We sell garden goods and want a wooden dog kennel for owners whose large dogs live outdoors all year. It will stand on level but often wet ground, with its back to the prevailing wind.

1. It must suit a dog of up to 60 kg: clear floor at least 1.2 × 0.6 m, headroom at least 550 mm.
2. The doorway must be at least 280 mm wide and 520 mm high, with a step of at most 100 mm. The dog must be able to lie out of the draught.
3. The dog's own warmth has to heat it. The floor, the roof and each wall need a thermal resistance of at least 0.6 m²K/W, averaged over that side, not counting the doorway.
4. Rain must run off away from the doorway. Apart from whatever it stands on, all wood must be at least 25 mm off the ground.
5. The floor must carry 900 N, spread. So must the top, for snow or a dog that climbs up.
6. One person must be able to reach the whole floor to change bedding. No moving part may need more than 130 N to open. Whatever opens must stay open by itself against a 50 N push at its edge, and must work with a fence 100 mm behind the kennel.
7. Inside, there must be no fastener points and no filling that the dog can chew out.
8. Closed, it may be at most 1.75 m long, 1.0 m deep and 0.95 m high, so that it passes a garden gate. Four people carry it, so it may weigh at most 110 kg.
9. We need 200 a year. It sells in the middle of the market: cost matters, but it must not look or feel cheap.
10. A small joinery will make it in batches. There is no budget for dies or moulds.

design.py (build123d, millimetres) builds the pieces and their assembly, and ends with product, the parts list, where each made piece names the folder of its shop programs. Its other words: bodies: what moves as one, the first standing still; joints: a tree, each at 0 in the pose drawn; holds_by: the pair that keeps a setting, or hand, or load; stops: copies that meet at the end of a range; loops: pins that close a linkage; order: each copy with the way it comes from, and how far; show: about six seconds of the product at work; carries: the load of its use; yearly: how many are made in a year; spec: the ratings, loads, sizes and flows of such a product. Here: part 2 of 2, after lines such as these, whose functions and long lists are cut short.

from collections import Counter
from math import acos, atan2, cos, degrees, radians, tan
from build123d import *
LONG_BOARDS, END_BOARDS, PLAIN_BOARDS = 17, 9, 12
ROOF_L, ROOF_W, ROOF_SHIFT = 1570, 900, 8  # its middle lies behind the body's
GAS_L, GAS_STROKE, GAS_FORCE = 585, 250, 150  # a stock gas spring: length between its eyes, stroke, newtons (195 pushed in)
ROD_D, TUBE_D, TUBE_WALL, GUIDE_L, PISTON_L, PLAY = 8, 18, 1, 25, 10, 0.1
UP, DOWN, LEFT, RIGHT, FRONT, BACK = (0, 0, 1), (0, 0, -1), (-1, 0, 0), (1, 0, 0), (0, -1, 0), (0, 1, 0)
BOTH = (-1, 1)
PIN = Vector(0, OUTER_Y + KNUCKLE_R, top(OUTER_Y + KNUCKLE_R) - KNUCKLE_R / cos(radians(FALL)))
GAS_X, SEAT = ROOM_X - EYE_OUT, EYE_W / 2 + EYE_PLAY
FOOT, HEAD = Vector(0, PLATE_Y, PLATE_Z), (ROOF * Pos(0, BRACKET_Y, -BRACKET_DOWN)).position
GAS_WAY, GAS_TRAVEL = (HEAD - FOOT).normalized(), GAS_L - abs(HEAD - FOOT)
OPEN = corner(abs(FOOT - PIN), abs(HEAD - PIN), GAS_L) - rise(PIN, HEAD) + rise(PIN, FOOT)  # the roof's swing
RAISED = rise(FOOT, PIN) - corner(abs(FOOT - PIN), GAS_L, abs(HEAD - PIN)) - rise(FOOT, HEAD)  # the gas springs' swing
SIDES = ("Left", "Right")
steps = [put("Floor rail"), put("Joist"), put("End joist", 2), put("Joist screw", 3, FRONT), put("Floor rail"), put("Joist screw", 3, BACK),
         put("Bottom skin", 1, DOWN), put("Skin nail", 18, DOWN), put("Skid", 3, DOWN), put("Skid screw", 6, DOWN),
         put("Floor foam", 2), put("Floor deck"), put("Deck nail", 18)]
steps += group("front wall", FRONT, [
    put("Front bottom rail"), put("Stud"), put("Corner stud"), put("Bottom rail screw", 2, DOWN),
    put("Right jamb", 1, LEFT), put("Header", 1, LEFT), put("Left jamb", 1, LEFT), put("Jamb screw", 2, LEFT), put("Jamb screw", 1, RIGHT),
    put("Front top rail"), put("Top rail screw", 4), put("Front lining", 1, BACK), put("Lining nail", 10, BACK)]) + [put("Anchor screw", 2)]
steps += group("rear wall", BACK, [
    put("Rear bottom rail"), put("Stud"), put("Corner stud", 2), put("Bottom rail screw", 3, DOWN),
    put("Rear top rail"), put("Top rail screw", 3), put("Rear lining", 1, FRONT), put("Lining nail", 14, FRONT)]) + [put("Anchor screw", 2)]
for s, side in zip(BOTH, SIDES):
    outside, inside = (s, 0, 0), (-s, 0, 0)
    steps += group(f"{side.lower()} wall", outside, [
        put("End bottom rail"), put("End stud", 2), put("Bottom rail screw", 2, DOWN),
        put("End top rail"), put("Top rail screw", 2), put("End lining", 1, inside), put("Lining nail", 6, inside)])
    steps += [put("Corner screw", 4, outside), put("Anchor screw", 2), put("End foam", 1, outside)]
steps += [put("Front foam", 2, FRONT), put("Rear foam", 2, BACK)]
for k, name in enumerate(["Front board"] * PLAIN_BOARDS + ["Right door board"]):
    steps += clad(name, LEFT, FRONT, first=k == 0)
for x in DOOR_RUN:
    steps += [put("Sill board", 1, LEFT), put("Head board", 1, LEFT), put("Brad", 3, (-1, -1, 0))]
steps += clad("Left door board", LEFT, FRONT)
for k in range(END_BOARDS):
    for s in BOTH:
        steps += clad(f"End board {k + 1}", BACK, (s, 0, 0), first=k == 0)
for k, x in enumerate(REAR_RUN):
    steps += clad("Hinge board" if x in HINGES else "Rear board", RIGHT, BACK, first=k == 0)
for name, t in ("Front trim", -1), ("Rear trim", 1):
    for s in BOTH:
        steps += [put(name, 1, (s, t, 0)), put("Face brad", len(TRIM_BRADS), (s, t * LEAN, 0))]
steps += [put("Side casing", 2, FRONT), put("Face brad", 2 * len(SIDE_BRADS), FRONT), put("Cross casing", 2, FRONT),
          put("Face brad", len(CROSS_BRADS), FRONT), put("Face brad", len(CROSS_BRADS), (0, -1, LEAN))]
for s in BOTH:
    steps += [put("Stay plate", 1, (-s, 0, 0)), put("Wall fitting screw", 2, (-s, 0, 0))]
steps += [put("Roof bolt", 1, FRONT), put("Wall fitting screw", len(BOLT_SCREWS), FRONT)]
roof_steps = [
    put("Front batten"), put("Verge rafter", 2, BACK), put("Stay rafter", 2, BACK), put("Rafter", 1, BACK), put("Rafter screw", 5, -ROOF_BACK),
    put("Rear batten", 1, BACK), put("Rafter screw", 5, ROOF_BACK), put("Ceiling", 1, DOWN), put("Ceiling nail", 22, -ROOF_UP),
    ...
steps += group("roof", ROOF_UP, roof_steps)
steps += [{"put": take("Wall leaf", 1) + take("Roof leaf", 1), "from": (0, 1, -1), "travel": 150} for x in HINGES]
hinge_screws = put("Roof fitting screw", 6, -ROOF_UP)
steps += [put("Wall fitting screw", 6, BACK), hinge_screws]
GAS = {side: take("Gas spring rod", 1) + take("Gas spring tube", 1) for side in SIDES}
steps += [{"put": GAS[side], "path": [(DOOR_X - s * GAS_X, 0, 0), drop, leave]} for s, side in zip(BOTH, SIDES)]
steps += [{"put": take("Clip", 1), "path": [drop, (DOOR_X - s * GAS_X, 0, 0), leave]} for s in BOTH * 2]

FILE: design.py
def made(material, finish, *names):
    return {name: {"folder": name.lower().replace(" ", "_"), "material": material, "finish": finish} for name in names}


def bought(what, *names, **more):
    return {name: {"bought": what, "finish": "zinc steel", **more} for name in names}


def hinge(name, on, moves, pin, **more):
    return {"name": name, "type": "hinge", "on": on, "moves": moves, "at": pin, "axis": LEFT, **more}

GAS_SPRING = f"gas spring {ROD_D}/{TUBE_D}, {GAS_L} long, {GAS_STROKE} stroke, {GAS_FORCE} N, damped, with eyes"
STEEL = "mild steel S235"
product = {
    "name": "Insulated wooden dog kennel",
    "yearly": 200,

    "pieces": {
        **made("spruce", "spruce", "Floor rail", "Joist", "End joist", "Front bottom rail", "Rear bottom rail", "End bottom rail",
               "Stud", "Corner stud", "End stud", "Left jamb", "Right jamb", "Header", "Front top rail", "Rear top rail", "End top rail",
               "Front batten", "Rear batten", "Verge rafter", "Stay rafter", "Rafter",
               "Front board", "Right door board", "Left door board", "Sill board", "Head board", "Rear board", "Hinge board",
               *[f"End board {k + 1}" for k in range(END_BOARDS)], "Front trim", "Rear trim", "Side casing", "Cross casing"),
        **made("pine", "pine", "Skid"),  # pressure-treated
        **made("plywood", "oak", "Bottom skin", "Floor deck", "Front lining", "Rear lining", "End lining",
               "Ceiling", "Roof deck"),
        **made("foam", "white foam", "Floor foam", "Front foam", "Rear foam", "End foam", "Roof foam"),
        **made("felt", "grey felt", "Felt"),
        **made("galvanised steel DX51D", "zinc steel", "Front edging", "Left edging", "Right edging"),
        **bought("WOOD 4x35", "Roof fitting screw", "Wall fitting screw"),
        **bought("WOOD 4x50", "Corner screw"),
        **bought("WOOD 4x60", "Jamb screw", "Top rail screw"),
        **bought("WOOD 4x60", "Skid screw", material="stainless steel 304", finish="stainless steel"),  # in wet, treated wood
        **bought("WOOD 4x70", "Joist screw", "Bottom rail screw"),
        **bought("WOOD 4x80", "Anchor screw", "Rafter screw"),
        **bought("TAPPING 4.8x25", "Edging screw"),
        **bought("bonded sealing washer 4.8 x 14", "Sealing washer", material=STEEL),
        **bought("galvanised ring nail 2.1 x 30", "Skin nail", "Deck nail", "Lining nail", "Ceiling nail", "Roof nail", material=STEEL),
        **bought("galvanised brad nail 1.6 x 30", "Brad", material=STEEL),
        **bought("galvanised brad nail 1.6 x 40", "Face brad", material=STEEL),
        **bought("galvanised clout nail 2.5 x 20", "Felt nail", material=STEEL),
        **bought("butt hinge 60 x 60 x 2", "Wall leaf", "Roof leaf", material=STEEL),
        **bought(GAS_SPRING, "Gas spring rod", material=STEEL, finish="chrome"),
        **bought(GAS_SPRING, "Gas spring tube", material=STEEL, finish="black paint"),
        **bought("gas spring fitting, flat plate with 8 mm pin", "Stay plate", material=STEEL),
        **bought("gas spring fitting, angle bracket with 8 mm pin", "Stay bracket", material=STEEL),
        **bought("barrel bolt 60 x 30, 6 mm bolt", "Roof bolt", material=STEEL),
        **bought("angled keeper for barrel bolt", "Keeper", material=STEEL),
        **bought("DIN6799 6", "Clip"),
    },
    "bodies": {
        "box": [],
        "roof": [*[copy for step in [*roof_steps, hinge_screws] for copy in step["put"]],
                 "Roof leaf-1", "Roof leaf-2", "Roof leaf-3", "Clip-3", "Clip-4"],
        **{f"{side} {half}": [copy] for side in SIDES for half, copy in zip(("rod", "tube"), GAS[side])},
    },
    "joints": [
        hinge("roof", "box", "roof", PIN, range=[0, OPEN]),
        *[hinge(f"{side} foot", "box", f"{side} rod", FOOT + (s * GAS_X, 0, 0), range=[0, RAISED]) for s, side in zip(BOTH, SIDES)],
        *[{"name": f"{side} gas spring", "type": "slide", "on": f"{side} rod", "moves": f"{side} tube", "at": FOOT + (s * GAS_X, 0, 0),
           "axis": GAS_WAY, "range": [0, GAS_TRAVEL], "holds_by": GAS[side]} for s, side in zip(BOTH, SIDES)],
    ],
    "loops": [{"between": [f"{side} tube", "roof"], "at": HEAD + (s * GAS_X, 0, 0), "axis": LEFT} for s, side in zip(BOTH, SIDES)],
    "stops": [*[{"joint": f"{side} gas spring", "at": 0, "between": ["Ceiling-1", "Front top rail-1"]} for side in SIDES],
              *[{"joint": f"{side} gas spring", "at": GAS_TRAVEL, "between": GAS[side]} for side in SIDES]],
    "order": steps,
    "show": [{"move": {f"{side} gas spring": out for side in SIDES}, "seconds": seconds} for out, seconds in ((GAS_TRAVEL, 2.5), (GAS_TRAVEL, 1), (0, 2.5))],
    "carries": [{"on": ["Floor deck-1"], "newtons": 1000}, {"on": ["Roof deck-1"], "newtons": 1000}],  # the dog; snow, or the dog on top
    "spec": {"size": [ROOF_L, ROOF_W, 850],
             "grams": 95000,
             "work": [{"drive": "roof", "by": "arm", "out": "Left gas spring", "travel": GAS_TRAVEL}]},
}
